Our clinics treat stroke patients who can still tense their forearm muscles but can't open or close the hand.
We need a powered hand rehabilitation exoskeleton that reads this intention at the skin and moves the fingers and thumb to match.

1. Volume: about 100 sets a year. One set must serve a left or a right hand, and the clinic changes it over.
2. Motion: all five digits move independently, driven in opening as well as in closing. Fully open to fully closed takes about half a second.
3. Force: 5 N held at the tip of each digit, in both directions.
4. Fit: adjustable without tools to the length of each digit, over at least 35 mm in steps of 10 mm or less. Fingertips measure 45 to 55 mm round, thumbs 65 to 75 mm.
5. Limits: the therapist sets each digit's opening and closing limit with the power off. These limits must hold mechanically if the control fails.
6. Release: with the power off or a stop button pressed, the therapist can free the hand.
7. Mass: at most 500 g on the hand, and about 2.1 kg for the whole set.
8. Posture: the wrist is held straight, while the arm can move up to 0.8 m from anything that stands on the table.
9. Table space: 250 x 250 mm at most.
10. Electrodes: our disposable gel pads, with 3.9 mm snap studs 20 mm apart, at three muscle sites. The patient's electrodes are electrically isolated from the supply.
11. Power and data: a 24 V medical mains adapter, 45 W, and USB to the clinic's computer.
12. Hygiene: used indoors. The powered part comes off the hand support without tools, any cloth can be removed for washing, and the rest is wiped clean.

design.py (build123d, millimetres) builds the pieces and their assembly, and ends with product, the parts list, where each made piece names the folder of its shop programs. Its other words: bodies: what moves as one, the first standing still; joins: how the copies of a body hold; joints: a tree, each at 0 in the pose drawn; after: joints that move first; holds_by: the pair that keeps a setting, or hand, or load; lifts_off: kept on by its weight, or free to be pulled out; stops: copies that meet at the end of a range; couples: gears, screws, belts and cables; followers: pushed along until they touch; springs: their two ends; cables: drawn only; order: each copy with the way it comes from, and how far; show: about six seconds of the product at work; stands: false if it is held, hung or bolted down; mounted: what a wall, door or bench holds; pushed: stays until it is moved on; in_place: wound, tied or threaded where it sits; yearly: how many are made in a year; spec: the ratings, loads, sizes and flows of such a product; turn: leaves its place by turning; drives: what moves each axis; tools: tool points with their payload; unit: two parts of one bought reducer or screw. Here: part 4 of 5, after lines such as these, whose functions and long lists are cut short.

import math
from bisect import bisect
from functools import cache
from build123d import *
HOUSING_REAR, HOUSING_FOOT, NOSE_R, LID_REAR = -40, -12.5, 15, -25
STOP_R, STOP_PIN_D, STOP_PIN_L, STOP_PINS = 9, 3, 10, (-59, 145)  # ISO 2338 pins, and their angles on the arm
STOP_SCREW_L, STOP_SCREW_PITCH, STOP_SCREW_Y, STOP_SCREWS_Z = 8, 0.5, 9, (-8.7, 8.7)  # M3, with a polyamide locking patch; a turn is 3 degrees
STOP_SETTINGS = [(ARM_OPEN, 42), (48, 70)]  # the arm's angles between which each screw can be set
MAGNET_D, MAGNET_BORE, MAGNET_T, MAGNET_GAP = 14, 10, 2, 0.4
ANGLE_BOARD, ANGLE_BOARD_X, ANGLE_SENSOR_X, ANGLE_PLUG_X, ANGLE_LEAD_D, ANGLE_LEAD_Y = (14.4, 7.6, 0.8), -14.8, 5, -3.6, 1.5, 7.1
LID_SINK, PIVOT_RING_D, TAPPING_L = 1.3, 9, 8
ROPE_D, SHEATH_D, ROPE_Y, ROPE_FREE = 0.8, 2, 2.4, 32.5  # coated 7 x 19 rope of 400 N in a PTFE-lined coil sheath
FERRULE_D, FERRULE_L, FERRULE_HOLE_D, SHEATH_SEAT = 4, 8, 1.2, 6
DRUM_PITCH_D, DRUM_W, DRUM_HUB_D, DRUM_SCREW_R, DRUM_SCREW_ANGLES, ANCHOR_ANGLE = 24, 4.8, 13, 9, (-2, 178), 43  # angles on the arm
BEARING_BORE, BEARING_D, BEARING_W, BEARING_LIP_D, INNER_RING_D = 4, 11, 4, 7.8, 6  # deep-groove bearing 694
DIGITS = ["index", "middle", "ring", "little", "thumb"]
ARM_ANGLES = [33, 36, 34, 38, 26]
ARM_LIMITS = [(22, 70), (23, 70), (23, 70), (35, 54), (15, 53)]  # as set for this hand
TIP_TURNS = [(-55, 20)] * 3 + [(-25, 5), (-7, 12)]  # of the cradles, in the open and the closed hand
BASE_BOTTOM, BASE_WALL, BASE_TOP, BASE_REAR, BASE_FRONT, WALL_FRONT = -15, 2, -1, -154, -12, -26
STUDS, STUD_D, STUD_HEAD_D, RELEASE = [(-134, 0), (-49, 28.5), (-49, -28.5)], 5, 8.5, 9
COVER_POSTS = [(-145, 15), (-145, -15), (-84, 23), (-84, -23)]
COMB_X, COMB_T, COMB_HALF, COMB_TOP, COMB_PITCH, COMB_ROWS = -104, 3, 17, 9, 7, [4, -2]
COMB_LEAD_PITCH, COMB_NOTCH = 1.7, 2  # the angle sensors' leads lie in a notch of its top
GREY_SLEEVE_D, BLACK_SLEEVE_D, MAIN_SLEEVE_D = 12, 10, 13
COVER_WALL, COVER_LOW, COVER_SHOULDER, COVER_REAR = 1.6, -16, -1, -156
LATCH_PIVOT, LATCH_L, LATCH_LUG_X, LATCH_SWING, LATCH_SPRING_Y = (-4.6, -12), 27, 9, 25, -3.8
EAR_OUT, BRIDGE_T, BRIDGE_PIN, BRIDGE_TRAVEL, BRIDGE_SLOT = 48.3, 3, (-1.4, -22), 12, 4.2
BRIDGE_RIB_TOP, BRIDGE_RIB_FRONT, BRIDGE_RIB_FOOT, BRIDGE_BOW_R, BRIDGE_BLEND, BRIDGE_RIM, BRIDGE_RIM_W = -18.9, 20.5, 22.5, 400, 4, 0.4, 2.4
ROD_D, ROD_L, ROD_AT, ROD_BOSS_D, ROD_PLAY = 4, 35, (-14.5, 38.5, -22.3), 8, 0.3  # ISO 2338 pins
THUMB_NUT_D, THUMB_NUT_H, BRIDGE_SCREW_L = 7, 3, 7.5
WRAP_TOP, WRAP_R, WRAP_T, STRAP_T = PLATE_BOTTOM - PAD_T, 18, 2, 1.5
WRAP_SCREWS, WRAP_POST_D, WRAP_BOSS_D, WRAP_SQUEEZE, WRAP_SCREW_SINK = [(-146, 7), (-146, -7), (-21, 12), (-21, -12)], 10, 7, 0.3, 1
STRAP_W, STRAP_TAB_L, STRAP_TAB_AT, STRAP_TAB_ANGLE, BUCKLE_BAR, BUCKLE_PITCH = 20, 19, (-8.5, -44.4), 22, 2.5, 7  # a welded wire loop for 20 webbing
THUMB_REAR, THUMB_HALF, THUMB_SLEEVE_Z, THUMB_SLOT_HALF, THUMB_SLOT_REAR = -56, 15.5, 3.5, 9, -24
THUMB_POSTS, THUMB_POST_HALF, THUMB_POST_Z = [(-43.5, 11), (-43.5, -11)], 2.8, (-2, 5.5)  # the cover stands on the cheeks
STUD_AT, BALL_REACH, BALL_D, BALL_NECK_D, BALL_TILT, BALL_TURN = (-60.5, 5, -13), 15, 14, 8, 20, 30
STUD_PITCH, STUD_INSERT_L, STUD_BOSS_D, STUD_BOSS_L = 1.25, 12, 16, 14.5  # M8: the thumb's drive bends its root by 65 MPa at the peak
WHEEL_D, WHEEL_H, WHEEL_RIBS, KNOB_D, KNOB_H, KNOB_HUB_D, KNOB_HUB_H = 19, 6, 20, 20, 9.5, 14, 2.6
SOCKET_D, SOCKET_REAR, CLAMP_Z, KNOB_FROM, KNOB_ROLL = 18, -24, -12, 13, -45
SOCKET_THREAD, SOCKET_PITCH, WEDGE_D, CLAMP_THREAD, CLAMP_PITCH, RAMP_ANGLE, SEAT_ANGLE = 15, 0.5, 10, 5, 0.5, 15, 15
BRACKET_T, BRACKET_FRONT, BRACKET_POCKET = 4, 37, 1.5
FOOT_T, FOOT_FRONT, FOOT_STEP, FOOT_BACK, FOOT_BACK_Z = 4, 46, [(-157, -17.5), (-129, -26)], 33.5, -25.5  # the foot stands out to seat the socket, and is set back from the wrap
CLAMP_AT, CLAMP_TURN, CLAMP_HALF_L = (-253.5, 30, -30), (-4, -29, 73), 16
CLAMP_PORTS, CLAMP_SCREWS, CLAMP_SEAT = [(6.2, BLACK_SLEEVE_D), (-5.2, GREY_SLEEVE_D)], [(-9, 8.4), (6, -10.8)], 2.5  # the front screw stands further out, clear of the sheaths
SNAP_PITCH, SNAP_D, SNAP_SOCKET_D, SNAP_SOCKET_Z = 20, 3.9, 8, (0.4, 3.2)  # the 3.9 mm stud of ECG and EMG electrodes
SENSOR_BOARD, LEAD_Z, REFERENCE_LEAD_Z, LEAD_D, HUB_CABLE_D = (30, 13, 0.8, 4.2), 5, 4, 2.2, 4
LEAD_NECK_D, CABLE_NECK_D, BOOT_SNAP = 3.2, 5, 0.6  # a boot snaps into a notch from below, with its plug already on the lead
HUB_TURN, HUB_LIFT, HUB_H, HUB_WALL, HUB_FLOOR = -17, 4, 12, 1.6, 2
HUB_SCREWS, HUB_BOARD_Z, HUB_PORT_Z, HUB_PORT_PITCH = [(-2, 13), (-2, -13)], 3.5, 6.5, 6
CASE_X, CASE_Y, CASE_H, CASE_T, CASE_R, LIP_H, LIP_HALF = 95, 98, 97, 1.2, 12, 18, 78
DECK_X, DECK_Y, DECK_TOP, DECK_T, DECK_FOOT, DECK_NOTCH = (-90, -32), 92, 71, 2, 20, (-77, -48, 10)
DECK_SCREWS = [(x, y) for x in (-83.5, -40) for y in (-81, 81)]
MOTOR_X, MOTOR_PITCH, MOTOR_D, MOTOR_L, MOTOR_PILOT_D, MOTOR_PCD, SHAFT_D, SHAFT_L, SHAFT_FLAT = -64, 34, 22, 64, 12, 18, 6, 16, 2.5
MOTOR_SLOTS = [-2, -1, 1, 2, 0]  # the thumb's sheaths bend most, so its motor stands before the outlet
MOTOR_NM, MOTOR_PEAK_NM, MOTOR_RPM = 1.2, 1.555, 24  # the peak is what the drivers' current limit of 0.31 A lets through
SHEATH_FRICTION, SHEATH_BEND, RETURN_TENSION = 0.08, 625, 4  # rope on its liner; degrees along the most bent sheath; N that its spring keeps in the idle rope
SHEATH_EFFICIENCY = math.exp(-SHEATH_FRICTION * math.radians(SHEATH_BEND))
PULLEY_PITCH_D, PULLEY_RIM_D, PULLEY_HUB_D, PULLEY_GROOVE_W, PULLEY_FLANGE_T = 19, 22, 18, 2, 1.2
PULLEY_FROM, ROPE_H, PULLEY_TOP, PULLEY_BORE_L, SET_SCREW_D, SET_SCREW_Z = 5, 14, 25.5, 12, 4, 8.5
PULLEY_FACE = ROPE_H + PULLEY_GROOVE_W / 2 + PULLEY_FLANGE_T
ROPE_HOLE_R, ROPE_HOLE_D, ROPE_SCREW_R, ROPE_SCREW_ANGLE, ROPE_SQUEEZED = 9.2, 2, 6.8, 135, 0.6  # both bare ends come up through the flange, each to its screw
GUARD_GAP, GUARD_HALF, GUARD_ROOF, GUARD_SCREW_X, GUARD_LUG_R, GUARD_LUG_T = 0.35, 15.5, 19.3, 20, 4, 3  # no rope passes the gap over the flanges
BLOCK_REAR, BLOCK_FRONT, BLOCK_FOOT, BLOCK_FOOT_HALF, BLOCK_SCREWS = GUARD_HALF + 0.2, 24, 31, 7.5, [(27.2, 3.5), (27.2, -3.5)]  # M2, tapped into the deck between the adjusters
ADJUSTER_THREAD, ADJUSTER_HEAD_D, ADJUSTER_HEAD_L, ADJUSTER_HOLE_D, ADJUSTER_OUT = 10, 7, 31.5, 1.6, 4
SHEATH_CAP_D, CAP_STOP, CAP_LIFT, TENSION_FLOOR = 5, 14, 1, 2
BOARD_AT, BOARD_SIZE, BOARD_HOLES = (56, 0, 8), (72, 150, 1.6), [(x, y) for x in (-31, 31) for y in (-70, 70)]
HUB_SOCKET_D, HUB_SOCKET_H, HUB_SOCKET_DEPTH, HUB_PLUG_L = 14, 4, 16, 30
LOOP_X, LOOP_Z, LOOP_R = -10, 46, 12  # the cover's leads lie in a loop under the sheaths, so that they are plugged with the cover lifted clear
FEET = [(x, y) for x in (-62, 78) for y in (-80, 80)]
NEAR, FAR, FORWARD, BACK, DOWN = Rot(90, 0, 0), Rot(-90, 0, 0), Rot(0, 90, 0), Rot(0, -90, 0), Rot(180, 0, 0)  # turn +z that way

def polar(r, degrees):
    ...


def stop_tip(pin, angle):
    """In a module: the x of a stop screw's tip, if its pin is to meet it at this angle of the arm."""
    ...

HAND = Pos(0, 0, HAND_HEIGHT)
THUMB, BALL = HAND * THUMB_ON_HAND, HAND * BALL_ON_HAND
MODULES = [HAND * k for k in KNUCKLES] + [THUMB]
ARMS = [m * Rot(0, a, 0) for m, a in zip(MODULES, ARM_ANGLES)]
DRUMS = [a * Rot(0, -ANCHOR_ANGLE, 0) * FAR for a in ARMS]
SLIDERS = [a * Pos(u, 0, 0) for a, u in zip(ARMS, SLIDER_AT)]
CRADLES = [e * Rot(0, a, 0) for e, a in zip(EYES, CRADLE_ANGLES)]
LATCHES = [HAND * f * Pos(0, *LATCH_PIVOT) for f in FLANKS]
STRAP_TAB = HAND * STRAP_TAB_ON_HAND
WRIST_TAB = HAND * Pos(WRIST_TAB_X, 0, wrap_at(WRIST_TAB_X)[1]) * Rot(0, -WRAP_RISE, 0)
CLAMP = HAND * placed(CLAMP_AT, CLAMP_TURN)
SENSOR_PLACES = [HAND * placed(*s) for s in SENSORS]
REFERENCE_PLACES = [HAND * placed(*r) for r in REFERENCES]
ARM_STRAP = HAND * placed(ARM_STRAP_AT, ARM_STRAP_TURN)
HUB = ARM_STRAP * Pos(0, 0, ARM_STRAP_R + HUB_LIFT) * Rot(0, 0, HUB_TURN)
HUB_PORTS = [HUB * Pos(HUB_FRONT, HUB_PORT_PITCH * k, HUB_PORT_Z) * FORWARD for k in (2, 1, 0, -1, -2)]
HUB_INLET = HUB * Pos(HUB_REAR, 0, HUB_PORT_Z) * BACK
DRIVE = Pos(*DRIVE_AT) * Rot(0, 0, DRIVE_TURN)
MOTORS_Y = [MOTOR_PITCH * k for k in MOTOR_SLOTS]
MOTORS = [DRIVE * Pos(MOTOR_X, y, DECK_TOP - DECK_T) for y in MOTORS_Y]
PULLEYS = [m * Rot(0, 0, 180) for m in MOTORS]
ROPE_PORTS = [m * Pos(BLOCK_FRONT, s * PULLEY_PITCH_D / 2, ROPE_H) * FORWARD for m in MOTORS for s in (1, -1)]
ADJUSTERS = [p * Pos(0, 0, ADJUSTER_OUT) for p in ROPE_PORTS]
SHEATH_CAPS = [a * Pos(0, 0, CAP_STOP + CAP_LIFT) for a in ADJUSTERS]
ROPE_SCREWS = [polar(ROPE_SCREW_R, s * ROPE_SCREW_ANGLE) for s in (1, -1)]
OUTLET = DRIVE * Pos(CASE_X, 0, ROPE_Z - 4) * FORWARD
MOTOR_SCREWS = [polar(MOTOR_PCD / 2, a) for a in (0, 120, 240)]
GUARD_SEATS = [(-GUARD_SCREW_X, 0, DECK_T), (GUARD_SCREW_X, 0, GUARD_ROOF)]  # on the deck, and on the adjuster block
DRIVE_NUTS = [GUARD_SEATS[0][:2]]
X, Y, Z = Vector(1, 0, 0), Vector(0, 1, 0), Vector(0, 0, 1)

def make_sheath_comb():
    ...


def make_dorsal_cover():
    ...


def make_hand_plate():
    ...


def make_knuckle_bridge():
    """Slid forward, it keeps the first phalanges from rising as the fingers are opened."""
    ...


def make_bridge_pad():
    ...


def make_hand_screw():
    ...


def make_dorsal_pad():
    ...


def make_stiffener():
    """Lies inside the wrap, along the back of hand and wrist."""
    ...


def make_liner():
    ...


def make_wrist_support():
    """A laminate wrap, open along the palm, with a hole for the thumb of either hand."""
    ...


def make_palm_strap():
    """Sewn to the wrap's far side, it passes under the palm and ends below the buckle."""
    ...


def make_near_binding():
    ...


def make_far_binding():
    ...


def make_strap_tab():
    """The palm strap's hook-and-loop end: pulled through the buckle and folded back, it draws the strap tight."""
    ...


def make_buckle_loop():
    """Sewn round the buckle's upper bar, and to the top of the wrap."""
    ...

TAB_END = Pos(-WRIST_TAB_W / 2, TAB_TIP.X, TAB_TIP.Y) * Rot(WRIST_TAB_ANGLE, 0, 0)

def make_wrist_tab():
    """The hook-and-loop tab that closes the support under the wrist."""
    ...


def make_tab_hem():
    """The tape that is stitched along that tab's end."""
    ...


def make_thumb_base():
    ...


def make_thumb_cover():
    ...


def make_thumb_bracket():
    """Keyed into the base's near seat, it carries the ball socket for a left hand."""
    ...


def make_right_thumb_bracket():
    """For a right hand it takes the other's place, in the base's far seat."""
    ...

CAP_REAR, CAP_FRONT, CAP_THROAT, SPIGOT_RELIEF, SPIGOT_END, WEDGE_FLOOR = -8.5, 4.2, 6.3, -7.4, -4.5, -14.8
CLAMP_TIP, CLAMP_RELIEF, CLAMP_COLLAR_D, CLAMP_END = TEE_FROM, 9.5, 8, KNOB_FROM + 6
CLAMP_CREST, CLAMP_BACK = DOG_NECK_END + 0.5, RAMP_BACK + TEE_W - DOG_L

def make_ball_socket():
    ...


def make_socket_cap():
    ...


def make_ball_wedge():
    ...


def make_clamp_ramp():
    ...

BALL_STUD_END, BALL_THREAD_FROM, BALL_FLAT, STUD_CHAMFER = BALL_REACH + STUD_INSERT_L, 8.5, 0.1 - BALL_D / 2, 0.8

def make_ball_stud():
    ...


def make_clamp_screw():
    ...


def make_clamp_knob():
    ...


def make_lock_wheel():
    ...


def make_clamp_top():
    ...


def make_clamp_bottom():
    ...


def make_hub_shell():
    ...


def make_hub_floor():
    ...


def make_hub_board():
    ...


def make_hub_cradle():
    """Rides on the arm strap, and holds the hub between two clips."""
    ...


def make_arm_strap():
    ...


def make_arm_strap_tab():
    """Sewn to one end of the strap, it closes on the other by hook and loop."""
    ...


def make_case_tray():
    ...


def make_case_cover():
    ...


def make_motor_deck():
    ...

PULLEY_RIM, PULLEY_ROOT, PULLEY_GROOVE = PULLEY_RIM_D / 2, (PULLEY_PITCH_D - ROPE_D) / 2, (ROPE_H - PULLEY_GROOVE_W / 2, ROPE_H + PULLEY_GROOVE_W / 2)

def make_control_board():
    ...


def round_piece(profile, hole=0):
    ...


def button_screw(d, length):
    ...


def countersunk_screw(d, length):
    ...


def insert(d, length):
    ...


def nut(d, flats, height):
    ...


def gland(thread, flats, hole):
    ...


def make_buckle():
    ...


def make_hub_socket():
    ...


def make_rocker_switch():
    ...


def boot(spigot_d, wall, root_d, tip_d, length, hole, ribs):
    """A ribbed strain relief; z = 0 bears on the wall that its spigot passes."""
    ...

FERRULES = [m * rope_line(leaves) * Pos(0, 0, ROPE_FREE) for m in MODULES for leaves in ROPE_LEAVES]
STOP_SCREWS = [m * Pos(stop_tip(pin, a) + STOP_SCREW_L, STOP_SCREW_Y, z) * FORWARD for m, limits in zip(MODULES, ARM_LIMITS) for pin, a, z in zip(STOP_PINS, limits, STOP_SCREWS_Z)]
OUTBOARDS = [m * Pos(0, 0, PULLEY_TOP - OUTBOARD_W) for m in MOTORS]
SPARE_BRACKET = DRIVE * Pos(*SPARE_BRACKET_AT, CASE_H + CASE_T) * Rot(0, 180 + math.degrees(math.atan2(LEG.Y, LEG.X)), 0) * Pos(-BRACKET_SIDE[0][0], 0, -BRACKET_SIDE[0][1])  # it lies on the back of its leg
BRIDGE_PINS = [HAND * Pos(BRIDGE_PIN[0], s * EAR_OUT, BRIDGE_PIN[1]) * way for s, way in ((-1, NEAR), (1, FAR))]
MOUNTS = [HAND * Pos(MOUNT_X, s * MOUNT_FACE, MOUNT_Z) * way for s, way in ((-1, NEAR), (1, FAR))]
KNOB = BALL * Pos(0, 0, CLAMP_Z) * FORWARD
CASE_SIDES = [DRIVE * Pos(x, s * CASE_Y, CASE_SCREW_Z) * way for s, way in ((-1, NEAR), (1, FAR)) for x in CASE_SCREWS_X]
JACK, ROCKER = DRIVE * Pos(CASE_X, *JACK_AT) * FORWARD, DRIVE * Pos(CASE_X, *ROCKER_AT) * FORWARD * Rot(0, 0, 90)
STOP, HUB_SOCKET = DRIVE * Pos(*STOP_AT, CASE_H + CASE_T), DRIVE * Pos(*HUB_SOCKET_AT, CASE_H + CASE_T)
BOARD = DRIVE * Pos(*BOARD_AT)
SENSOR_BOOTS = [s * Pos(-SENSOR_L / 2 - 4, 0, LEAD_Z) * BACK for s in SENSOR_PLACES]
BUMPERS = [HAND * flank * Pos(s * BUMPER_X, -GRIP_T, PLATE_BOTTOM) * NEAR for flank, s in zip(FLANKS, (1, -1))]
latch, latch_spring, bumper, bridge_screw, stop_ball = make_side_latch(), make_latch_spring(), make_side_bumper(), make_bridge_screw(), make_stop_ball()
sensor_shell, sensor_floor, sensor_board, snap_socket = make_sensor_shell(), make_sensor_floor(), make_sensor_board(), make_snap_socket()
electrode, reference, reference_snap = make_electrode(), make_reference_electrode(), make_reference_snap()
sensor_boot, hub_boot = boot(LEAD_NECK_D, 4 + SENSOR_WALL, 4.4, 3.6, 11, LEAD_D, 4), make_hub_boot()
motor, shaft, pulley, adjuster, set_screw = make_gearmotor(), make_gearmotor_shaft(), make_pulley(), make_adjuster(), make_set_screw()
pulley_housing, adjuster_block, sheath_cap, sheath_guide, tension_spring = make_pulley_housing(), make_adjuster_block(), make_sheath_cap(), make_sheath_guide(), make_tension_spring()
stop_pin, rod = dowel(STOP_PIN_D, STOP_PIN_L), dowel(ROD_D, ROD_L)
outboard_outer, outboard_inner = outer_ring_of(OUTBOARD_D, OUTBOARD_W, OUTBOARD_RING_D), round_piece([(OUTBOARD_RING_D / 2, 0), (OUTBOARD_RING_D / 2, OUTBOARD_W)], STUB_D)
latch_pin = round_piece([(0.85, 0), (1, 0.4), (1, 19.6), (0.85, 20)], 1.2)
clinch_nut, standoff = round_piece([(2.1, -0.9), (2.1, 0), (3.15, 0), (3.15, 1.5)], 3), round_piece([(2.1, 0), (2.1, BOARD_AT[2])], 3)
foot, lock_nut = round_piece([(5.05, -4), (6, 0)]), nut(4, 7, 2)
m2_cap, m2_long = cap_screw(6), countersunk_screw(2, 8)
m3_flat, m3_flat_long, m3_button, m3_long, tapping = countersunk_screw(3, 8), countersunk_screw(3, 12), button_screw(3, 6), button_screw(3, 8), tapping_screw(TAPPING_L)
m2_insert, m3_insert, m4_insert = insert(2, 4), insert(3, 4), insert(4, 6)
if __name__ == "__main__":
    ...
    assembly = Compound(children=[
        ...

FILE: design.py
        HAND * make_sheath_comb(),  # Sheath comb-1
        HAND * make_dorsal_cover(),  # Dorsal cover-1
        *[HAND * Pos(x, y, HOUSING_FOOT) * DOWN * m3_insert for x, y in COVER_POSTS],  # Cover insert
        *[HAND * Pos(x, y, BASE_BOTTOM) * DOWN * m3_flat for x, y in COVER_POSTS],  # Cover screw
        *[m * m4_insert for m in MOUNTS],  # Mount insert
        HAND * make_hand_plate(),  # Hand plate-1
        *[a * latch for a in LATCHES],  # Side latch
        *[a * Pos(-10, 0, 0) * FORWARD * latch_pin for a in LATCHES],  # Latch pin
        *[a * Pos(0, LATCH_SPRING_Y, 0.5) * DOWN * latch_spring for a in LATCHES],  # Latch spring
        *[b * bumper for b in BUMPERS],  # Side bumper
        HAND * make_knuckle_bridge(),  # Knuckle bridge-1
        HAND * make_bridge_pad(),  # Bridge pad-1
        *[HAND * Pos(ROD_AT[0], s * ROD_AT[1], ROD_AT[2]) * FORWARD * rod for s in (-1, 1)],  # Bridge rod
        *[b * m3_insert for b in BRIDGE_PINS],  # Bridge insert
        *[b * Pos(0, 0, BRIDGE_T + BRIDGE_RIM) * bridge_screw for b in BRIDGE_PINS],  # Bridge screw
        HAND * make_dorsal_pad(),  # Dorsal pad-1
        HAND * make_wrist_support(),  # Wrist support-1
        HAND * make_stiffener(),  # Stiffener-1
        HAND * make_liner(),  # Liner-1
        *[HAND * Pos(*at, WRAP_TOP - WRAP_SQUEEZE) * m3_insert for at in WRAP_SCREWS],  # Stiffener insert
        *[HAND * Pos(*at, BASE_BOTTOM - WRAP_SCREW_SINK) * m3_flat_long for at in WRAP_SCREWS],  # Wrap screw
        HAND * make_near_binding(),  # Near binding-1
        HAND * make_far_binding(),  # Far binding-1
        HAND * make_palm_strap(),  # Palm strap-1
        STRAP_TAB * make_strap_tab(),  # Strap tab-1
        STRAP_TAB * make_buckle(),  # Buckle-1
        STRAP_TAB * make_buckle_loop(),  # Buckle loop-1
        WRIST_TAB * make_wrist_tab(),  # Wrist tab-1
        WRIST_TAB * TAB_END * make_tab_hem(),  # Tab hem-1
        HAND * make_thumb_bracket(),  # Thumb bracket-1
        SPARE_BRACKET * make_right_thumb_bracket(),  # Right thumb bracket-1
        MOUNTS[0] * Pos(0, 0, BRACKET_T) * make_hand_screw(),  # Hand screw-1
        BALL * make_ball_socket(),  # Ball socket-1
        BALL * Pos(0, 0, SOCKET_REAR - FOOT_T) * DOWN * button_screw(4, 12),  # Socket screw-1
        BALL * make_socket_cap(),  # Socket cap-1
        BALL * make_ball_wedge(),  # Ball wedge-1
        BALL * make_clamp_ramp(),  # Clamp ramp-1
        BALL * make_ball_stud(),  # Ball stud-1
        KNOB * make_clamp_screw(),  # Clamp screw-1
        KNOB * Pos(0, 0, KNOB_FROM) * make_clamp_knob(),  # Clamp knob-1
        BALL * Pos(0, 0, BALL_REACH - WHEEL_H) * make_lock_wheel(),  # Lock wheel-1
        BALL * Pos(0, 0, BALL_REACH) * insert(BALL_NECK_D, WHEEL_H),  # Wheel insert-1
        THUMB * make_thumb_base(),  # Thumb base-1
        THUMB * Pos(*STUD_AT) * BACK * insert(BALL_NECK_D, STUD_INSERT_L),  # Stud insert-1
        THUMB * make_thumb_cover(),  # Thumb cover-1
        *[THUMB * Pos(x, y, THUMB_POST_Z[0]) * DOWN * m2_insert for x, y in THUMB_POSTS],  # Thumb cover insert
        *[THUMB * Pos(x, y, BASE_BOTTOM) * DOWN * countersunk_screw(2, 16) for x, y in THUMB_POSTS],  # Thumb cover screw
        CLAMP * make_clamp_top(),  # Clamp top-1
        CLAMP * make_clamp_bottom(),  # Clamp bottom-1
        *[CLAMP * Pos(x, y, CLAMP_SEAT) * tapping for x, y in CLAMP_SCREWS],  # Sleeve clamp screw
        *[s * sensor_shell for s in SENSOR_PLACES],  # Sensor shell
        *[s * sensor_floor for s in SENSOR_PLACES],  # Sensor floor
        *[s * Pos(0, 0, SNAP_SOCKET_Z[1]) * sensor_board for s in SENSOR_PLACES],  # Sensor board
        *[s * Pos(x, 0, 0) * snap_socket for s in SENSOR_PLACES for x in (-SNAP_PITCH / 2, SNAP_PITCH / 2)],  # Snap socket
        *[b * sensor_boot for b in SENSOR_BOOTS],  # Sensor boot
        *[s * electrode for s in SENSOR_PLACES],  # Electrode
        *[r * reference for r in REFERENCE_PLACES],  # Reference electrode
        *[r * reference_snap for r in REFERENCE_PLACES],  # Reference snap
        HUB * make_hub_shell(),  # Hub shell-1
        HUB * make_hub_floor(),  # Hub floor-1
        HUB * Pos(0, 0, HUB_BOARD_Z) * make_hub_board(),  # Hub board-1
        *[HUB * Pos(x, y, HUB_FLOOR - 0.1) * DOWN * tapping for x, y in HUB_SCREWS],  # Hub screw
        *[p * hub_boot for p in HUB_PORTS],  # Lead boot
        HUB_INLET * boot(CABLE_NECK_D, HUB_WALL, 8, 6, 16, HUB_CABLE_D, 5),  # Cable boot-1
        HUB * make_hub_cradle(),  # Hub cradle-1
        ARM_STRAP * make_arm_strap(),  # Arm strap-1
        ARM_STRAP * make_arm_strap_tab(),  # Arm strap tab-1
        DRIVE * make_case_tray(),  # Case tray-1
        DRIVE * make_case_cover(),  # Case cover-1
        *[c * Pos(0, 0, -CASE_T) * DOWN * clinch_nut for c in CASE_SIDES],  # Case nut
        *[c * Pos(0, 0, CASE_T) * m3_button for c in CASE_SIDES],  # Case screw
        *[DRIVE * Pos(x, y, 0) * foot for x, y in FEET],  # Foot
        DRIVE * make_motor_deck(),  # Motor deck-1
        *[DRIVE * Pos(x, y, CASE_T + DECK_T) * clinch_nut for x, y in DECK_SCREWS],  # Deck nut
        *[DRIVE * Pos(x, y, 0) * DOWN * m3_button for x, y in DECK_SCREWS],  # Deck screw
        *[m * motor for m in MOTORS],  # Gearmotor
        *[m * shaft for m in MOTORS],  # Gearmotor shaft
        *[m * Pos(x, y, DECK_T) * m2_cap for m in MOTORS for x, y in MOTOR_SCREWS],  # Motor screw
        *[p * pulley for p in PULLEYS],  # Pulley
        *[p * Pos(SHAFT_FLAT + 5, 0, SET_SCREW_Z) * FORWARD * set_screw for p in PULLEYS],  # Set screw
        *[p * Pos(x, y, PULLEY_FACE + ROPE_SQUEEZED) * m2_cap for p in PULLEYS for x, y in ROPE_SCREWS],  # Rope screw
        *[m * Pos(x, y, 0) * DOWN * clinch_nut for m in MOTORS for x, y in DRIVE_NUTS],  # Drive nut
        *[m * adjuster_block for m in MOTORS],  # Adjuster block
        *[m * Pos(x, y, DECK_T + GUARD_LUG_T) * m2_cap for m in MOTORS for x, y in BLOCK_SCREWS],  # Block screw
        *[m * Pos(*GUARD_SEATS[1]) * m3_insert for m in MOTORS],  # Block insert
        *[m * pulley_housing for m in MOTORS],  # Pulley housing
        *[m * Pos(x, y, z + GUARD_LUG_T) * m3_long for m in MOTORS for x, y, z in GUARD_SEATS],  # Pulley housing screw
        *[b * outboard_outer for b in OUTBOARDS],  # Pulley bearing outer ring
        *[b * outboard_inner for b in OUTBOARDS],  # Pulley bearing inner ring
        *[p * m4_insert for p in ROPE_PORTS],  # Adjuster insert
        *[p * lock_nut for p in ROPE_PORTS],  # Lock nut
        *[a * adjuster for a in ADJUSTERS],  # Adjuster
        *[a * Pos(0, 0, TENSION_FLOOR) * tension_spring for a in ADJUSTERS],  # Tension spring
        *[c * sheath_cap for c in SHEATH_CAPS],  # Sheath cap
        *[a * Pos(0, 0, ADJUSTER_HEAD_L) * sheath_guide for a in ADJUSTERS],  # Sheath guide
        BOARD * make_control_board(),  # Control board-1
        *[BOARD * Pos(x, y, -BOARD_AT[2]) * standoff for x, y in BOARD_HOLES],  # Standoff
        *[BOARD * Pos(x, y, BOARD_SIZE[2]) * m3_button for x, y in BOARD_HOLES],  # Board screw
        OUTLET * gland(20, 24, MAIN_SLEEVE_D),  # Sleeve gland-1

        OUTLET * Pos(0, 0, -CASE_T - 5) * nut(20, 24, 5),  # Sleeve gland nut-1
        HUB_SOCKET * make_hub_socket(),  # Hub socket-1
        HUB_SOCKET * Pos(0, 0, -CASE_T - 4) * nut(HUB_SOCKET_D, 17, 4),  # Hub socket nut-1
        HUB_SOCKET * Pos(0, 0, HUB_SOCKET_H) * round_piece([(4.95, -11), (4.95, 0), (7, 0), (7, 18), (3.5, HUB_PLUG_L)]),  # Hub plug-1
        JACK * round_piece([(3.25, -13), (3.25, -8), (4, -8), (4, 0), (5, 0), (5, 2)], 5.6),  # Supply jack-1
        JACK * Pos(0, 0, -CASE_T - 2) * nut(8, 11, 2),  # Jack nut-1
        ROCKER * make_rocker_switch(),  # Power switch-1
        STOP * round_piece([(7.4, -28), (7.4, -10), (8, -10), (8, 0), (10, 0), (10, 5), (6, 5), (6, 10), (14.5, 12), (14.5, 17), (11, 20)]),  # Stop button-1
        STOP * Pos(0, 0, -CASE_T - 4) * nut(16, 19, 4),  # Stop button nut-1
    ])


# ---------------------------------------------------------------- cable ways, in the hand's frame
TETHER_LOOP, TETHER_R = (-775, 190, -119), 120  # 1.2 m of sheath from the drive unit to the hand leave the arm its reach
MAIN_WAY = [*[tuple(Vector(TETHER_LOOP) + Vector(polar(TETHER_R, a))) for a in range(90, 271, 30)], (-715, 70, -120), (-440, 70, -122), (-385, 69, -121), (-332, 58, -100), (-289, 40, -61)]
GREY_WAY = [(-212, 16, -15), (-182, 3, -4)]
BLACK_WAY = [(-213, 7, -4.5), (-186, -24, -1.5), (-162, -52, -12), (-140, -66, -34)]
# Leads from the hub's five ports: to the first reference, sensor 3, sensor 2, the second reference and sensor 1
LEAD_WAYS = [
    [(-295, -54, -86), (-284, -50, -111), (-266, -40, -142), (-253, -23, -170), (-253, -2, -174), (-265, 10, -158), (-279, 8, -138), (-274, 6, -124)],
    [(-302, -62, -92), (-302, -66, -125), (-297, -64, -148), (-279, -60, -158), (-256, -55, -147), (-243, -50, -123), (-242, -46, -89), (-238, -44, -68)],
    [(-306, -70, -94), (-314, -76, -118), (-329, -74, -151), (-328, -68, -178), (-310, -58, -192), (-287, -48, -183), (-276, -40, -153), (-270, -36, -128)],
    [(-301, -55, -98), (-286, -30, -122), (-281, -8, -140), (-292, 10, -142), (-303, 14, -131)],
    [(-306, -76, -102), (-288, -70, -138), (-266, -48, -164), (-248, -24, -167), (-247, 2, -157), (-266, 30, -141), (-266, 56, -116), (-260, 54, -80)],
]
HUB_CABLE_WAY = [(-373, -75, -14), (-388, -68, 1), (-410, -56, 5), (-445, -32, -10), (-500, -5, -55), (-620, 40, -85), (-745, 140, -85), (-765, 260, -65), (-715, 350, -20), (-650, 376, -5)]


def spot(place, x=0, y=0, z=0):
    return [round(c, 3) for c in (place * Pos(x, y, z)).position]


def way(place, x=0, y=0, z=1):
    return [round(c, 5) for c in ((place * Pos(x, y, z)).position - place.position).normalized()]


def station(body, place, at=(0, 0, 0), along=(0, 0, 1)):
    """A point of a cable with its direction, both given in a place."""
    return [body, spot(place, *at), way(place, *along)]


def hanging(first, points, last):
    """The free length of a cable between two stations."""
    line = [Vector(first[1]), *[Vector(spot(HAND, *p)) for p in points], Vector(last[1])]
    return [first, *[["frame", list(b), list(((b - a).normalized() + (c - b).normalized()).normalized())] for a, b, c in zip(line, line[1:], line[2:])], last]


def cable(d, finish, through):
    return {"d": d, "finish": finish, "through": through}


def copies(piece, *numbers):
    return [f"{piece}-{n}" for n in numbers]


def every(piece, count):
    return copies(piece, *range(1, count + 1))


def own(piece, k, each=1):
    """The copies of a piece that belong to digit k."""
    if piece in ("housing", "lid", "arm", "catch", "link", "cradle", "band"):
        return [f"Finger {piece}-{k + 1}" if k < 4 else f"Thumb {piece}-1"]
    return copies(piece, *range(k * each + 1, (k + 1) * each + 1))


def put(what, place, along, travel):
    return {"put": what, "from": way(place, *along), "travel": travel}


HOSTS = ["unit"] * 4 + ["thumb unit"]  # the body that carries each housing
ROPE_RATIO = PULLEY_PITCH_D / DRUM_PITCH_D
LINES = [f"{d} {job}" for d in DIGITS for job in ("opening", "closing")]
# At the drum: what the sheath leaves of the working rope's pull, less the idle rope's tension, which its sheath raises.
RATED, PEAK = [round(((2000 * torque / PULLEY_PITCH_D + RETURN_TENSION) * SHEATH_EFFICIENCY - RETURN_TENSION / SHEATH_EFFICIENCY) * DRUM_PITCH_D / 2000, 2) for torque in (MOTOR_NM, MOTOR_PEAK_NM)]
UP, BELOW, AHEAD, BEHIND, LEFT, RIGHT = (0, 0, 1), (0, 0, -1), (1, 0, 0), (-1, 0, 0), (0, 1, 0), (0, -1, 0)


def fixed(k):
    """What stands still in the module of digit k."""
    return [copy for piece, each in (("housing", 1), ("lid", 1), ("Lid screw", 2), ("Housing insert", 2), ("Housing screw", 2), ("Axle", 1), ("Axle screw", 1), ("Ferrule", 2), ("Bearing inner ring", 2),
                                      ("Stop insert", 2), ("Angle board", 1)) for copy in own(piece, k, each)]


def sleeve_ways():
    """From the drive unit toward the hand: the main sleeve, and the thumb's and the fingers' sleeve."""
    main = hanging(station("frame", OUTLET, (0, 0, 22)), MAIN_WAY, station("frame", CLAMP, (-CLAMP_HALF_L, 0, 0), AHEAD))
    found = [[station("frame", OUTLET, (0, 0, -10)), *main, station("frame", CLAMP, (-6, 0, 0), AHEAD)]]
    for (y, _), points, host, place, grip in zip(CLAMP_PORTS, (BLACK_WAY, GREY_WAY), ("thumb unit", "unit"), (THUMB * Pos(THUMB_REAR, 0, THUMB_SLEEVE_Z), HAND * Pos(COVER_REAR, 0, BASE_TOP)), (3, 8)):
        free = hanging(station("frame", CLAMP, (CLAMP_HALF_L, y, 0), AHEAD), points, station(host, place, along=AHEAD))
        found.append([station("frame", CLAMP, (CLAMP_HALF_L - 7, y, 0), AHEAD), *free, station(host, place, (grip, 0, 0), AHEAD)])
    return found


def sleeves():
    looks = [(MAIN_SLEEVE_D, "#aab1b5 fabric"), (BLACK_SLEEVE_D, "#1d2329 fabric"), (GREY_SLEEVE_D, "#aab1b5 fabric")]
    return [cable(*look, through) for look, through in zip(looks, sleeve_ways())]


def within(sleeve, radius, degrees):
    """A way beside the middle of a sleeve."""
    a, b = polar(radius, degrees)
    found = []
    for body, at, along in sleeve:
        left = Z.cross(Vector(along)).normalized()
        found.append([body, list(Vector(at) + left * a + Vector(along).cross(left) * b), along])
    return found


def tendon(k):
    """Sheath and rope of line k: the opening and the closing line of each digit in turn."""
    digit, closing = divmod(k, 2)
    host, ferrule, port, hand = HOSTS[digit], FERRULES[k], ROPE_PORTS[k], 1 - 2 * closing
    main, black, grey = sleeve_ways()
    sheath = [station(f"{LINES[k]} cap", SHEATH_CAPS[k], (0, 0, FERRULE_L - SHEATH_SEAT)), station("frame", ADJUSTERS[k], (0, 0, ADJUSTER_HEAD_L)), *within(main, 4, hand * (90 - 36 * MOTOR_SLOTS[digit]))]
    if digit < 4:
        comb = ((digit - 1.5) * COMB_PITCH, COMB_ROWS[closing])
        sheath += [*within(grey, 3.4, hand * (157.5 - 45 * digit)), *[station(host, HAND, (x, *comb), AHEAD) for x in (COMB_X, COMB_X + COMB_T)]]
    else:
        sheath += within(black, 2, 90 + 90 * hand)
    sheath += [station(host, ferrule, (0, 0, z), BELOW) for z in (FERRULE_L, FERRULE_L - SHEATH_SEAT)]
    pulley, clamped = PULLEYS[digit], Vector(*ROPE_SCREWS[closing], PULLEY_FACE + ROPE_SQUEEZED / 2) + Y * 1.4 * hand
    on_pulley = [station(f"{DIGITS[digit]} pulley", pulley, tuple(clamped), (-1, -hand, 0)), station(f"{DIGITS[digit]} pulley", pulley, (-ROPE_HOLE_R, 0.45 * hand, PULLEY_GROOVE[1] + 1), BELOW),
                 *[station(f"{DIGITS[digit]} pulley", pulley * Rot(0, 0, hand * a), (PULLEY_PITCH_D / 2, 0, ROPE_H + 0.45 * hand), (0, -hand, 0)) for a in range(160, -41, -50)]]
    on_drum = [station(f"{DIGITS[digit]} arm", DRUMS[digit] * Rot(0, 0, -hand * a), (DRUM_PITCH_D / 2, 0, DRUM_W / 2), (0, hand, 0)) for a in (40, 0)]
    rope = [*on_pulley, station("frame", port, (0, 0, -BLOCK_FRONT)), *sheath, station(host, ferrule, (0, 0, -ROPE_FREE), BELOW), *on_drum]
    return [cable(SHEATH_D, "blackened steel", sheath), cable(ROPE_D, "stainless steel", rope)]


def angle_lead(k):
    """From its plug on the control board, down the middle of the sleeves, to the angle board of digit k."""
    host, module, (x, y) = HOSTS[k], MODULES[k], PLUGS[f"{DIGITS[k]} angle"]
    main, black, grey = sleeve_ways()
    through = [station("frame", BOARD, (x, y, BOARD_SIZE[2])), station("frame", BOARD, (x + 4, y / 2, 35), (0.3, -y / 30, 1)), *within(main, 1.4, 90 - 72 * MOTOR_SLOTS[k])]
    if k < 4:
        comb = ((k - 1.5) * COMB_LEAD_PITCH, COMB_TOP - COMB_NOTCH / 2)
        through += [*within(grey, 1.2, 225 - 90 * k), *[station(host, HAND, (x, *comb), AHEAD) for x in (COMB_X, COMB_X + COMB_T)], station(host, module, (HOUSING_REAR - 15, ANGLE_LEAD_Y, 0), AHEAD)]
    else:
        through += within(black, 2.2, 90)
    through += [station(host, module, (x, ANGLE_LEAD_Y, 0), AHEAD) for x in (HOUSING_REAR, ANGLE_BOARD_X + ANGLE_PLUG_X)]
    return cable(ANGLE_LEAD_D, "black plastic", through)


def leads():
    sensors = [[station("frame", b, (0, 0, 11), BELOW), station("frame", b, (0, 0, -7), BELOW)] for b in SENSOR_BOOTS]
    snaps = [[station("frame", r, (-14, 0, REFERENCE_LEAD_Z), AHEAD)] for r in REFERENCE_PLACES]
    ends = [snaps[0], sensors[2], sensors[1], snaps[1], sensors[0]]
    found = [cable(LEAD_D, "black plastic", [station("frame", port, (0, 0, -3.5)), *hanging(station("frame", port, (0, 0, 10)), points, end[0]), *end[1:]]) for port, points, end in zip(HUB_PORTS, LEAD_WAYS, ends)]
    free = hanging(station("frame", HUB_INLET, (0, 0, 16)), HUB_CABLE_WAY, station("frame", HUB_SOCKET, (0, 0, HUB_SOCKET_H + HUB_PLUG_L), BELOW))
    return [*found, cable(HUB_CABLE_D, "#b4babd plastic", [station("frame", HUB_INLET, (0, 0, -5)), *free])]


def service_loop(first, last):
    """A lead from the case's cover down to the control board, by way of its loop."""
    (x0, y0, _), (x1, y1, _) = [(DRIVE.inverse() * Pos(*end[1])).position for end in (first, last)]
    upper, lower = LOOP_Z + LOOP_R, LOOP_Z - LOOP_R
    loop = [((x0 - LOOP_R, y0, upper), BEHIND), ((LOOP_X, y0, upper), BEHIND), ((LOOP_X - LOOP_R, y0, LOOP_Z), BELOW),
            ((LOOP_X, y0, lower), AHEAD), ((x1 - LOOP_R, y1, lower), AHEAD), ((x1, y1, lower - LOOP_R), BELOW)]
    return [first, *[station("frame", DRIVE, at, along) for at, along in loop], last]


def wiring():
    def plug(name, dy=0):
        return station("frame", BOARD, (PLUGS[name][0], PLUGS[name][1] + dy, BOARD_SIZE[2]), BELOW)

    jack = [station("frame", JACK, (0, y, -13), BELOW) for y in (3, -3)]
    return [
        *[cable(3, "grey plastic", [station("frame", m, (MOTOR_D / 2 + 3, 0, 3.5 - MOTOR_L), AHEAD), station("frame", BOARD, (-46, 0.85 * PLUGS[d][1] + 0.15 * y, 20), AHEAD), plug(d)]) for m, d, y in zip(MOTORS, DIGITS, MOTORS_Y)],
        cable(3, "grey plastic", service_loop(station("frame", HUB_SOCKET, (0, 0, -HUB_SOCKET_DEPTH), BELOW), plug("hub"))),
        cable(1.5, "red plastic", [jack[1], station("frame", ROCKER, (3.5, 0, -17))]),
        cable(1.5, "red plastic", [station("frame", ROCKER, (-3.5, 0, -17), BELOW), plug("supply")]),
        cable(1.5, "black plastic", [jack[0], plug("supply", 4)]),
        *[cable(1.5, "red plastic", service_loop(station("frame", STOP, (0, dy, -28), BELOW), plug("stop", pin * STOP_PLUG_PITCH))) for pin, dy in enumerate((-2, 2))],
    ]


def digit_steps(k):
    """A digit's module is built aside, from the drum out to the band."""
    m, a, s, c, name = MODULES[k], ARMS[k], SLIDERS[k], CRADLES[k], DIGITS[k]
    outer, inner = own("Bearing outer ring", k, 2), own("Bearing inner ring", k, 2)
    return [
        {"group": f"{name} drum", "steps": [
            {"put": own("Drum", k)}, put(own("Stop pin", k, 2), a, LEFT, 12), put(own("Ring magnet", k), a, LEFT, 10), put([outer[0], inner[0]], a, RIGHT, 15), put([outer[1], inner[1]], a, RIGHT, 15),
            put(own("Stop ball", k), DRUMS[k], AHEAD, 10), put(own("arm", k), a, RIGHT, 15), put(own("Drum screw", k, 2), a, RIGHT, 15)]},
        {"group": f"{name} slider", "steps": [
            {"put": own("Slider", k)}, put(own("catch", k), s, BELOW, 30), put(own("Catch spring", k), s, BELOW, 20)]},
        {"group": f"{name} cradle", "steps": [
            {"put": own("cradle", k)}, put(own("Cradle insert", k), c, RIGHT, 10), {"put": own("band", k), "in_place": "wound"}]},
        {"group": f"{name} link", "steps": [
            {"put": own("link", k)}, put([f"@{name} cradle"], c, LEFT, 15), put(own("Swivel bush", k), c, RIGHT, 10), put(own("Swivel screw", k), c, RIGHT, 12)]},
        {"group": name, "steps": [
            {"put": own("housing", k)}, put(own("Housing insert", k, 2), m, BELOW, 10), put(own("Stop insert", k, 2), m, AHEAD, 10), put(own("Angle board", k), m, LEFT, 10),
            *[put([f], FERRULES[2 * k + n], UP, 15) for n, f in enumerate(own("Ferrule", k, 2))],
            put([f"@{name} drum"], m, RIGHT, 25), put(own("Axle", k), m, RIGHT, 20), put(own("Axle screw", k), m, LEFT, 12), put(own("Stop screw", k, 2), m, AHEAD, 16),
            put(own("lid", k), m, RIGHT, 10), put(own("Lid screw", k, 2), m, RIGHT, 12),
            put([f"@{name} slider"], s, UP, 25), put(own("Guide post", k, 2), s, LEFT, 20),
            {"put": [f"@{name} link"], "path": [[1.5 * v for v in way(s, *RIGHT)], [50 * v for v in way(s, 1, 0, -1)]]}, put(own("Link screw", k, 2), s, RIGHT, 12)]},
    ]


def drive_steps(k):
    """A drive's adjuster block and its pulley housing are built aside."""
    m = MOTORS[k]
    return [
        {"group": f"{DIGITS[k]} adjuster block", "steps": [
            {"put": own("Adjuster block", k)}, put(own("Block insert", k), m, UP, 10),
            *[put(own(piece, k, 2), m, AHEAD, travel) for piece, travel in (("Adjuster insert", 10), ("Lock nut", 10), ("Adjuster", 15), ("Tension spring", 35), ("Sheath cap", 20), ("Sheath guide", 8))]]},
        {"group": f"{DIGITS[k]} pulley housing", "steps": [
            {"put": own("Pulley housing", k)}, put([*own("Pulley bearing outer ring", k), *own("Pulley bearing inner ring", k)], m, UP, 10)]},
    ]


def sensor_steps(k):
    s = SENSOR_PLACES[k]
    return [{"group": f"sensor board {k + 1}", "steps": [{"put": own("Sensor board", k)}, put(own("Snap socket", k, 2), s, BELOW, 8), put(own("Sensor floor", k), s, BELOW, 8)]},
            {"group": f"sensor {k + 1}", "steps": [{"put": own("Sensor shell", k)}, put(own("Sensor boot", k), s, BELOW, 10), put([f"@sensor board {k + 1}"], s, BELOW, 12)]},
            put(own("Electrode", k), s, UP, 20), put([f"@sensor {k + 1}"], s, UP, 15)]


def stop_joint(k):
    """The setting of line k's stop screw, made with the arm between the two screws' reaches."""
    digit, closing = divmod(k, 2)
    tips = [stop_tip(STOP_PINS[closing], a) for a in (ARM_LIMITS[digit][closing], *STOP_SETTINGS[closing])]
    return {"name": f"{LINES[k]} stop", "type": "screw", "on": HOSTS[digit], "moves": f"{LINES[k]} stop", "at": spot(STOP_SCREWS[k]), "axis": way(STOP_SCREWS[k]), "pitch": STOP_SCREW_PITCH,
            "range": sorted(round(360 * (tip - tips[0]) / STOP_SCREW_PITCH) for tip in tips[1:]), "after": {DIGITS[digit]: (STOP_SETTINGS[0][1] + STOP_SETTINGS[1][0]) / 2 - ARM_ANGLES[digit]}}


def hand_pose(*shares):
    return {joint: round(abs(share) * ends[share > 0], 1) for d, share, limits, angle, tip in zip(DIGITS, shares, ARM_LIMITS, ARM_ANGLES, TIP_TURNS)
            for joint, ends in ((d, [a - angle for a in limits]), (f"{d} tip", tip))}


def thread(male, d, pitch, start, end):
    return {"male": male, "d": d, "pitch": pitch, "from": list(start), "to": list(end)}


def made(name, material, finish, **more):
    return name, {"folder": name.lower().replace(" ", "_"), "material": material, "finish": finish, **more}


def bought(name, what, **more):
    return name, {"bought": what, **more}


# Connectors of the control board, as (x, y) on it
PLUGS = {**{f"{d}{job}": (x, 26 * k) for k, d in zip(MOTOR_SLOTS, DIGITS) for job, x in (("", -30), (" angle", -8))}, "hub": (20, -62), "supply": (18, 62), "stop": (-2, 62)}
STOP_PLUG_PITCH, HUB_PLUG_PITCH = 3, 1.5  # Molex Micro-Fit 3.0 and JST ZH: neither lead fits the supply's JST VH or a motor's JST PH
GREY, WHITE, BLACK, CLOTH, ANODISED = "#aeb6ba plastic", "#f2f2f3 paint", "#1f272e plastic", "#1b2530 fabric", "#1c2228 anodised"
STEEL, TEMPERED, ALLOY, SHEET, BRASS, ACETAL = "stainless steel 303", "stainless steel 420", "aluminium 6061-T6", "aluminium 5052-H32", "brass C360", "acetal (POM)"
GEARMOTOR = "geared DC motor 22 mm, 24 V 6 W, 166:1 planetary, with encoder, 1.2 N m at 24 rpm"
DRUM_BEARING = f"deep-groove ball bearing 694 ZZ, {BEARING_BORE} x {BEARING_D} x {BEARING_W}, static rating 345 N"
CONNECTOR = "keyed 6-pin push-pull connector: panel socket M14x1 and plug for 4 cable"

# Supply rails
#   Motor rail, 24 V, 5 x 0.31 A at the drivers' highest limit: fuse > J2 > the stop button's closed contact > five DRV8870 bridges.
#   5 V, 0.5 A: step-down module on the fused 24 V, for the controller and the encoders, and through a filter for the angle sensors and their converter's reference.
#   5 V isolated, 60 mA: isolator with its own converter, for the hub.
#   4.2 V, 10 mA: filter and linear regulator on the hub, for its converter's reference, the mid-rail and the EMG sensors.
# Each gearmotor has one six-core cable to its plug (J3 to J7): two cores from its bridge, four for its encoder.
# Each angle board has one three-core lead, plugged at both ends, that runs with the sheaths to its plug (J11 to J15) and a 12-bit converter.
# The controller takes each digit's angle from that sensor at its pivot, whatever the rope stretches; nothing is homed, and sensor and stretch are calibrated against the stops at the works.
# The encoder's lead over that angle is the rope's stretch, and so its mean tension; the shunt gives the tension at the motor. From these two the controller has the tension
# at the drum, in either direction and however the tether lies. It holds the therapist's force, PEAK at the most, by that, and pays out rope when a finger pulls harder.
# The bridges' own current limit is the second guard: at its highest, on a tether laid out to 300 degrees, it passes 1.25 N m, which the stop screws bear.
# Each EMG sensor's four-core lead is plugged at both ends, each reference lead at the hub; the grey cable is plugged into the hub, and its socket on the drive unit is wired to J8.
# From the hub's J1 through plug and socket to J8 the six cores run pin for pin: 1 +5 V, 2 CS, 3 ground, 4 SCK, 5 MISO, 6 MOSI.
# The USB socket J9 has a TVS array on its data lines.
product = {
    "name": "Hand rehabilitation exoskeleton",
    "yearly": 100,
    "pieces": dict([
        *[made(name, "PA12", GREY) for name in (
            "Finger housing", "Thumb housing", "Finger lid", "Thumb lid", "Slider", "Finger catch", "Thumb catch",
            "Finger cradle", "Thumb cradle", "Base", "Hand plate", "Side latch", "Knuckle bridge", "Thumb base", "Clamp top", "Clamp bottom", "Hub cradle", "Stiffener", "Pulley housing", "Adjuster block")],
        *[made(name, ALLOY, "#aeb6ba anodised") for name in ("Finger arm", "Thumb arm", "Finger link", "Thumb link", "Thumb bracket", "Right thumb bracket")],
        *[made(name, "PA12", WHITE) for name in ("Dorsal cover", "Thumb cover")],
        *[made(name, "PA12", BLACK) for name in ("Clamp knob", "Lock wheel", "Sensor shell", "Sensor floor", "Hub shell", "Hub floor")],
        *[made(name, "fabric", CLOTH) for name in ("Wrist support", "Near binding", "Far binding", "Palm strap", "Strap tab", "Buckle loop", "Wrist tab", "Tab hem", "Arm strap", "Arm strap tab")],
        *[made(name, "foam", "#161c22 foam") for name in ("Dorsal pad", "Liner", "Bridge pad")],
        *[made(name, "silicone", "#e9e4e2 rubber") for name in ("Finger band", "Thumb band")],
        *[made(name, "FR4", "green plastic") for name in ("Sensor board", "Hub board", "Control board", "Angle board")],
        made("Side bumper", "rubber", "#4a5560 rubber"),
        made("Sheath comb", ACETAL, "white plastic"),
        made("Drum", ALLOY, "aluminium"),
        made("Pulley", ALLOY, "aluminium"),
        made("Adjuster", BRASS, "brass", threads=[thread(True, 4, 0.7, (0, 0, -1.5), (0, 0, -ADJUSTER_THREAD))]),
        *[made(name, BRASS, "brass") for name in ("Ferrule", "Sheath cap", "Sheath guide")],
        *[made(name, STEEL, "stainless steel") for name in ("Axle", "Guide post", "Swivel bush")],
        made("Bridge screw", STEEL, "stainless steel", threads=[thread(True, 3, 0.5, (0, 0, -1.5), (0, 0, -BRIDGE_SCREW_L))]),
        made("Hand screw", STEEL, WHITE, threads=[thread(True, 4, 0.7, (0, 0, -1.5), (0, 0, -10))]),
        made("Ball socket", ALLOY, ANODISED, threads=[thread(True, SOCKET_THREAD, SOCKET_PITCH, (0, 0, SPIGOT_RELIEF), (0, 0, SPIGOT_END)), thread(False, CLAMP_THREAD, CLAMP_PITCH, (WEDGE_D / 2, 0, CLAMP_Z), (SOCKET_D / 2, 0, CLAMP_Z))]),
        made("Socket cap", ALLOY, ANODISED, threads=[thread(False, SOCKET_THREAD, SOCKET_PITCH, (0, 0, CAP_REAR), (0, 0, SPIGOT_END + 0.5))]),
        made("Ball wedge", BRASS, "brass"),
        made("Clamp ramp", TEMPERED, "blackened steel"),
        made("Ball stud", TEMPERED, "blackened steel", threads=[thread(True, BALL_NECK_D, STUD_PITCH, (0, 0, BALL_THREAD_FROM), (0, 0, BALL_STUD_END))]),
        made("Clamp screw", TEMPERED, "blackened steel", threads=[thread(True, CLAMP_THREAD, CLAMP_PITCH, (0, 0, CLAMP_CREST), (0, 0, CLAMP_RELIEF))]),
        *[made(name, "stainless spring steel 301", "stainless steel") for name in ("Catch spring", "Latch spring", "Tension spring")],
        made("Case tray", SHEET, "#aeb6ba paint"),
        made("Case cover", SHEET, WHITE),
        made("Motor deck", SHEET, "aluminium"),
        *[bought(name, DRUM_BEARING, material="bearing steel 100Cr6", finish="steel", grams=grams) for name, grams in (("Bearing outer ring", 1.3), ("Bearing inner ring", 0.45))],
        *[bought(name, "BEARING 688") for name in ("Pulley bearing outer ring", "Pulley bearing inner ring")],
        *[bought(name, f"TAPPING 2.2x{TAPPING_L}", finish="blackened steel") for name in ("Lid screw", "Sleeve clamp screw", "Hub screw")],
        *[bought(name, "ISO4762 M2x6", finish="blackened steel") for name in ("Link screw", "Motor screw", "Rope screw", "Block screw")],
        bought("Axle screw", "ISO10642 M2x8"),
        bought("Thumb cover screw", "ISO10642 M2x16"),
        *[bought(name, "ISO10642 M3x8") for name in ("Housing screw", "Cover screw")],
        *[bought(name, "ISO7380 M3x6", finish="blackened steel") for name in ("Swivel screw", "Case screw", "Deck screw", "Board screw")],
        *[bought(name, "INSERT M3x4") for name in ("Housing insert", "Cradle insert", "Cover insert", "Bridge insert", "Stiffener insert", "Stop insert", "Block insert")],
        *[bought(name, "CLINCH M3") for name in ("Case nut", "Deck nut", "Drive nut")],
        bought("Drum screw", "ISO10642 M2x8"),
        bought("Wrap screw", "ISO10642 M3x12"),
        bought("Pulley housing screw", "ISO7380 M3x8"),
        bought("Socket screw", "ISO7380 M4x12", finish="blackened steel"),
        bought("Set screw", f"ISO4026 M{SET_SCREW_D}x5"),
        bought("Stop screw", f"ISO4026 M3x{STOP_SCREW_L}"),
        bought("Stop pin", f"ISO2338 {STOP_PIN_D}x{STOP_PIN_L}"),
        bought("Bridge rod", f"ISO2338 {ROD_D}x{ROD_L}", finish="stainless steel"),
        bought("Ring magnet", f"neodymium ring magnet {MAGNET_D} x {MAGNET_BORE} x {MAGNET_T}, magnetised across its diameter", material="steel", finish="nickel", grams=1.1),
        bought("Lock nut", "ISO4035 M4"),
        bought("Thumb cover insert", "INSERT M2x4"),
        *[bought(name, "INSERT M4x6") for name in ("Mount insert", "Adjuster insert")],
        bought("Wheel insert", f"INSERT M{BALL_NECK_D}x{WHEEL_H}"),
        bought("Stud insert", f"INSERT M{BALL_NECK_D}x{STUD_INSERT_L}"),
        bought("Latch pin", "slotted spring pin ISO 8752 2x20", material="stainless steel 304", finish="stainless steel", grams=0.3),
        bought("Buckle", f"welded rectangular strap loop for {STRAP_W} webbing, {BUCKLE_BAR} stainless wire, blackened", material="stainless steel 304", finish="blackened steel", grams=2.3),
        bought("Standoff", "STANDOFF M3x8"),
        bought("Foot", "FOOT 12x4"),
        bought("Stop ball", "swaged stop ball 2.8 for 0.8 wire rope", material="stainless steel 304", finish="stainless steel", grams=0.1),
        bought("Gearmotor", GEARMOTOR, material="steel", finish="blackened steel", grams=110, threads=[thread(False, 2, 0.4, (x, y, 0), (x, y, -5)) for x, y in MOTOR_SCREWS]),
        bought("Gearmotor shaft", GEARMOTOR, material="steel", finish="steel", grams=6),
        bought("Electrode", "dual Ag/AgCl gel electrode 47 x 27 with two 3.9 snap studs", material="foam", finish="#f4f4f5 plastic", grams=1.2),
        bought("Reference electrode", "Ag/AgCl gel electrode 24 with 3.9 snap stud", material="foam", finish="#f4f4f5 plastic", grams=0.6),
        bought("Snap socket", "solder snap socket for 3.9 electrode stud", material="brass", finish="nickel", grams=0.5),
        bought("Reference snap", "moulded snap head of an electrode lead, for 3.9 stud", material="TPE", finish=BLACK, grams=1.5),
        bought("Sensor boot", "ribbed strain relief moulded on a 2.2 lead", material="TPE", finish=BLACK, grams=0.2),
        bought("Lead boot", "flat ribbed strain relief moulded on a 2.2 lead", material="TPE", finish=BLACK, grams=0.3),
        bought("Cable boot", "ribbed strain relief moulded on a 4 cable", material="TPE", finish=BLACK, grams=0.5),
        bought("Hub socket", CONNECTOR, material="PA6", finish=GREY, grams=4, threads=[thread(True, HUB_SOCKET_D, 1, (0, 0, 0), (0, 0, -10))]),
        bought("Hub plug", CONNECTOR, material="PA6", finish=GREY, grams=6),
        bought("Hub socket nut", "panel nut M14x1", material="PA6", finish=GREY, grams=0.6, threads=[thread(False, HUB_SOCKET_D, 1, (0, 0, 0), (0, 0, 4))]),
        bought("Sleeve gland", "cable gland M20x1.5 for 13 sleeve", material="PA6", finish=GREY, grams=9, threads=[thread(True, 20, 1.5, (0, 0, 0), (0, 0, -8))]),
        bought("Sleeve gland nut", "gland lock nut M20x1.5", material="PA6", finish=GREY, grams=1.5, threads=[thread(False, 20, 1.5, (0, 0, 0), (0, 0, 5))]),
        bought("Supply jack", "JACK 5.5x2.1"),
        bought("Jack nut", "panel nut M8x1", material="brass", finish="nickel", grams=1, threads=[thread(False, 8, 1, (0, 0, 0), (0, 0, 2))]),
        bought("Power switch", "SWITCH rocker"),
        bought("Stop button", "latching emergency stop switch 16 mm, 1 NC, 24 V 3 A", material="PA6", finish="#c0281e plastic", grams=18, threads=[thread(True, 16, 1, (0, 0, 0), (0, 0, -10))]),
        bought("Stop button nut", "panel nut M16x1", material="PA6", finish=BLACK, grams=1, threads=[thread(False, 16, 1, (0, 0, 0), (0, 0, 4))]),
    ]),
    "bodies": {
        "frame": ["Case tray-1", "Hand plate-1"],
        "unit": ["Base-1", "Sheath comb-1", *every("Side bumper", 2), "Dorsal cover-1", *every("Cover insert", 4), *every("Cover screw", 4), *every("Mount insert", 2), "Thumb bracket-1", "Hand screw-1",
                 "Ball socket-1", "Socket screw-1", "Socket cap-1", *[copy for k in range(4) for copy in fixed(k)]],
        "thumb unit": ["Ball stud-1", "Lock wheel-1", "Wheel insert-1", "Thumb base-1", "Stud insert-1", "Thumb cover-1", *every("Thumb cover insert", 2), *every("Thumb cover screw", 2), *fixed(4)],
        "clamp knob": ["Clamp screw-1", "Clamp knob-1"],
        "ramp": ["Clamp ramp-1"],
        "wedge": ["Ball wedge-1"],
        "bridge": ["Knuckle bridge-1", "Bridge pad-1"],
        "near latch": ["Side latch-1"],
        "far latch": ["Side latch-2"],
        **{f"{d} arm": [*own("arm", k), *own("Drum", k), *own("Bearing outer ring", k, 2), *own("Drum screw", k, 2), *own("Stop ball", k), *own("Stop pin", k, 2), *own("Ring magnet", k)]
           for k, d in enumerate(DIGITS)},
        **{f"{line} stop": own("Stop screw", k) for k, line in enumerate(LINES)},
        **{f"{d} slider": [*own("Slider", k), *own("Catch spring", k), *own("Guide post", k, 2), *own("Link screw", k, 2), *own("link", k)] for k, d in enumerate(DIGITS)},
        **{f"{d} catch": own("catch", k) for k, d in enumerate(DIGITS)},
        **{f"{d} cradle": [*own("cradle", k), *own("band", k), *own("Cradle insert", k), *own("Swivel bush", k), *own("Swivel screw", k)] for k, d in enumerate(DIGITS)},
        **{f"{d} pulley": [*own("Pulley", k), *own("Gearmotor shaft", k), *own("Set screw", k), *own("Rope screw", k, 2), *own("Pulley bearing inner ring", k)] for k, d in enumerate(DIGITS)},
        **{f"{line} cap": own("Sheath cap", k) for k, line in enumerate(LINES)},
    },
    # Medium threadlocker secures the axle, drum, link, swivel, motor and set screws, and the socket cap; a strong one the ball stud in its insert.
    "joins": [
        *[[a, b, "press"] for k in range(5) for piece, each, host in (
            ("Bearing outer ring", 2, "Drum"), ("Stop pin", 2, "Drum"), ("Housing insert", 2, "housing"), ("Stop insert", 2, "housing"), ("Cradle insert", 1, "cradle"),
            ("Adjuster insert", 2, "Adjuster block"), ("Block insert", 1, "Adjuster block"))
          for a in own(piece, k, each) for b in own(host, k)],
        *[[f, *own("housing", k), "glue"] for k in range(5) for f in own("Ferrule", k, 2)],
        *[[*own(piece, k), *own(host, k), "glue"] for k in range(5) for piece, host in (("Pulley bearing outer ring", "Pulley housing"), ("Ring magnet", "Drum"), ("Angle board", "housing"))],
        *[[guide, adjuster, "glue"] for guide, adjuster in zip(every("Sheath guide", 10), every("Adjuster", 10))],
        ["Right thumb bracket-1", "Case cover-1", "rests"],
        # A band is buttoned on its pegs
        *[[*own("band", k), *own("cradle", k), "snap"] for k in range(5)],
        *[[a, host, "press"] for piece, count, host in (
            ("Cover insert", 4, "Dorsal cover-1"), ("Mount insert", 2, "Base-1"), ("Bridge insert", 2, "Hand plate-1"), ("Latch pin", 2, "Hand plate-1"), ("Wheel insert", 1, "Lock wheel-1"),
            ("Stud insert", 1, "Thumb base-1"), ("Thumb cover insert", 2, "Thumb cover-1"), ("Case nut", 4, "Case tray-1"), ("Standoff", 4, "Case tray-1"), ("Deck nut", 4, "Motor deck-1"),
            ("Drive nut", 5, "Motor deck-1"), ("Stiffener insert", 4, "Stiffener-1"), ("Clamp screw", 1, "Clamp knob-1"), ("Power switch", 1, "Case tray-1")) for a in every(piece, count)],
        *[[a, host, "glue"] for piece, count, host in (
            ("Side bumper", 2, "Base-1"), ("Bridge pad", 1, "Knuckle bridge-1"), ("Bridge rod", 2, "Hand plate-1"), ("Dorsal pad", 1, "Hand plate-1"), ("Liner", 1, "Stiffener-1"), ("Foot", 4, "Case tray-1")) for a in every(piece, count)],
        # The palm strap and each tab are sewn at one end, and open by hook and loop at the other
        *[[a, "Wrist support-1", "sew"] for a in ("Near binding-1", "Far binding-1", "Palm strap-1", "Buckle loop-1", "Wrist tab-1")], ["Strap tab-1", "Palm strap-1", "sew"], ["Tab hem-1", "Wrist tab-1", "sew"],
        ["Arm strap tab-1", "Arm strap-1", "sew"], ["Hub shell-1", "Hub cradle-1", "snap"],
        ["Hub cradle-1", "Arm strap-1", "clamp"],  # threaded through a tight slot
        *[[f"Sensor floor-{n}", f"Sensor shell-{n}", "glue"] for n in (1, 2, 3)],
        *[[f"Sensor floor-{n}", f"Sensor board-{n}", "glue"] for n in (1, 2, 3)],

        *[[f"Sensor boot-{n}", f"Sensor shell-{n}", "snap"] for n in (1, 2, 3)],
        *[[a, "Hub shell-1", "snap"] for a in (*every("Lead boot", 5), "Cable boot-1")],
        *[[socket, f"{piece}-{k + 1}", how] for k in range(3) for socket in own("Snap socket", k, 2) for piece, how in (("Sensor board", "solder"), ("Electrode", "snap"))],
        *[[f"Reference snap-{n}", f"Reference electrode-{n}", "snap"] for n in (1, 2)],
    ],
    "joints": [
        *[{"name": f"{n} latch", "type": "hinge", "on": "frame", "moves": f"{n} latch", "at": spot(a), "axis": way(a, *AHEAD), "range": [0, LATCH_SWING]} for n, a in zip(("near", "far"), LATCHES)],
        # The latches hold the unit on; slid to the end of its keyholes it is lifted off by hand
        {"name": "release", "type": "slide", "on": "frame", "moves": "unit", "at": spot(HAND, *STUDS[0], BASE_BOTTOM), "axis": AHEAD, "range": [0, RELEASE],
         "after": {"near latch": LATCH_SWING, "far latch": LATCH_SWING}, "holds_by": ["Side latch-1", "Base-1"], "lifts_off": True},
        {"name": "bridge", "type": "slide", "on": "frame", "moves": "bridge", "at": spot(HAND, BRIDGE_PIN[0], 0, BRIDGE_PIN[1]), "axis": AHEAD, "range": [-BRIDGE_TRAVEL, 0],
         "holds_by": ["Bridge screw-1", "Knuckle bridge-1"]},
        {"name": "thumb clamp", "type": "screw", "on": "unit", "moves": "clamp knob", "at": spot(KNOB), "axis": way(KNOB), "pitch": CLAMP_PITCH, "range": [0, round(360 * CLAMP_BACK / CLAMP_PITCH)]},
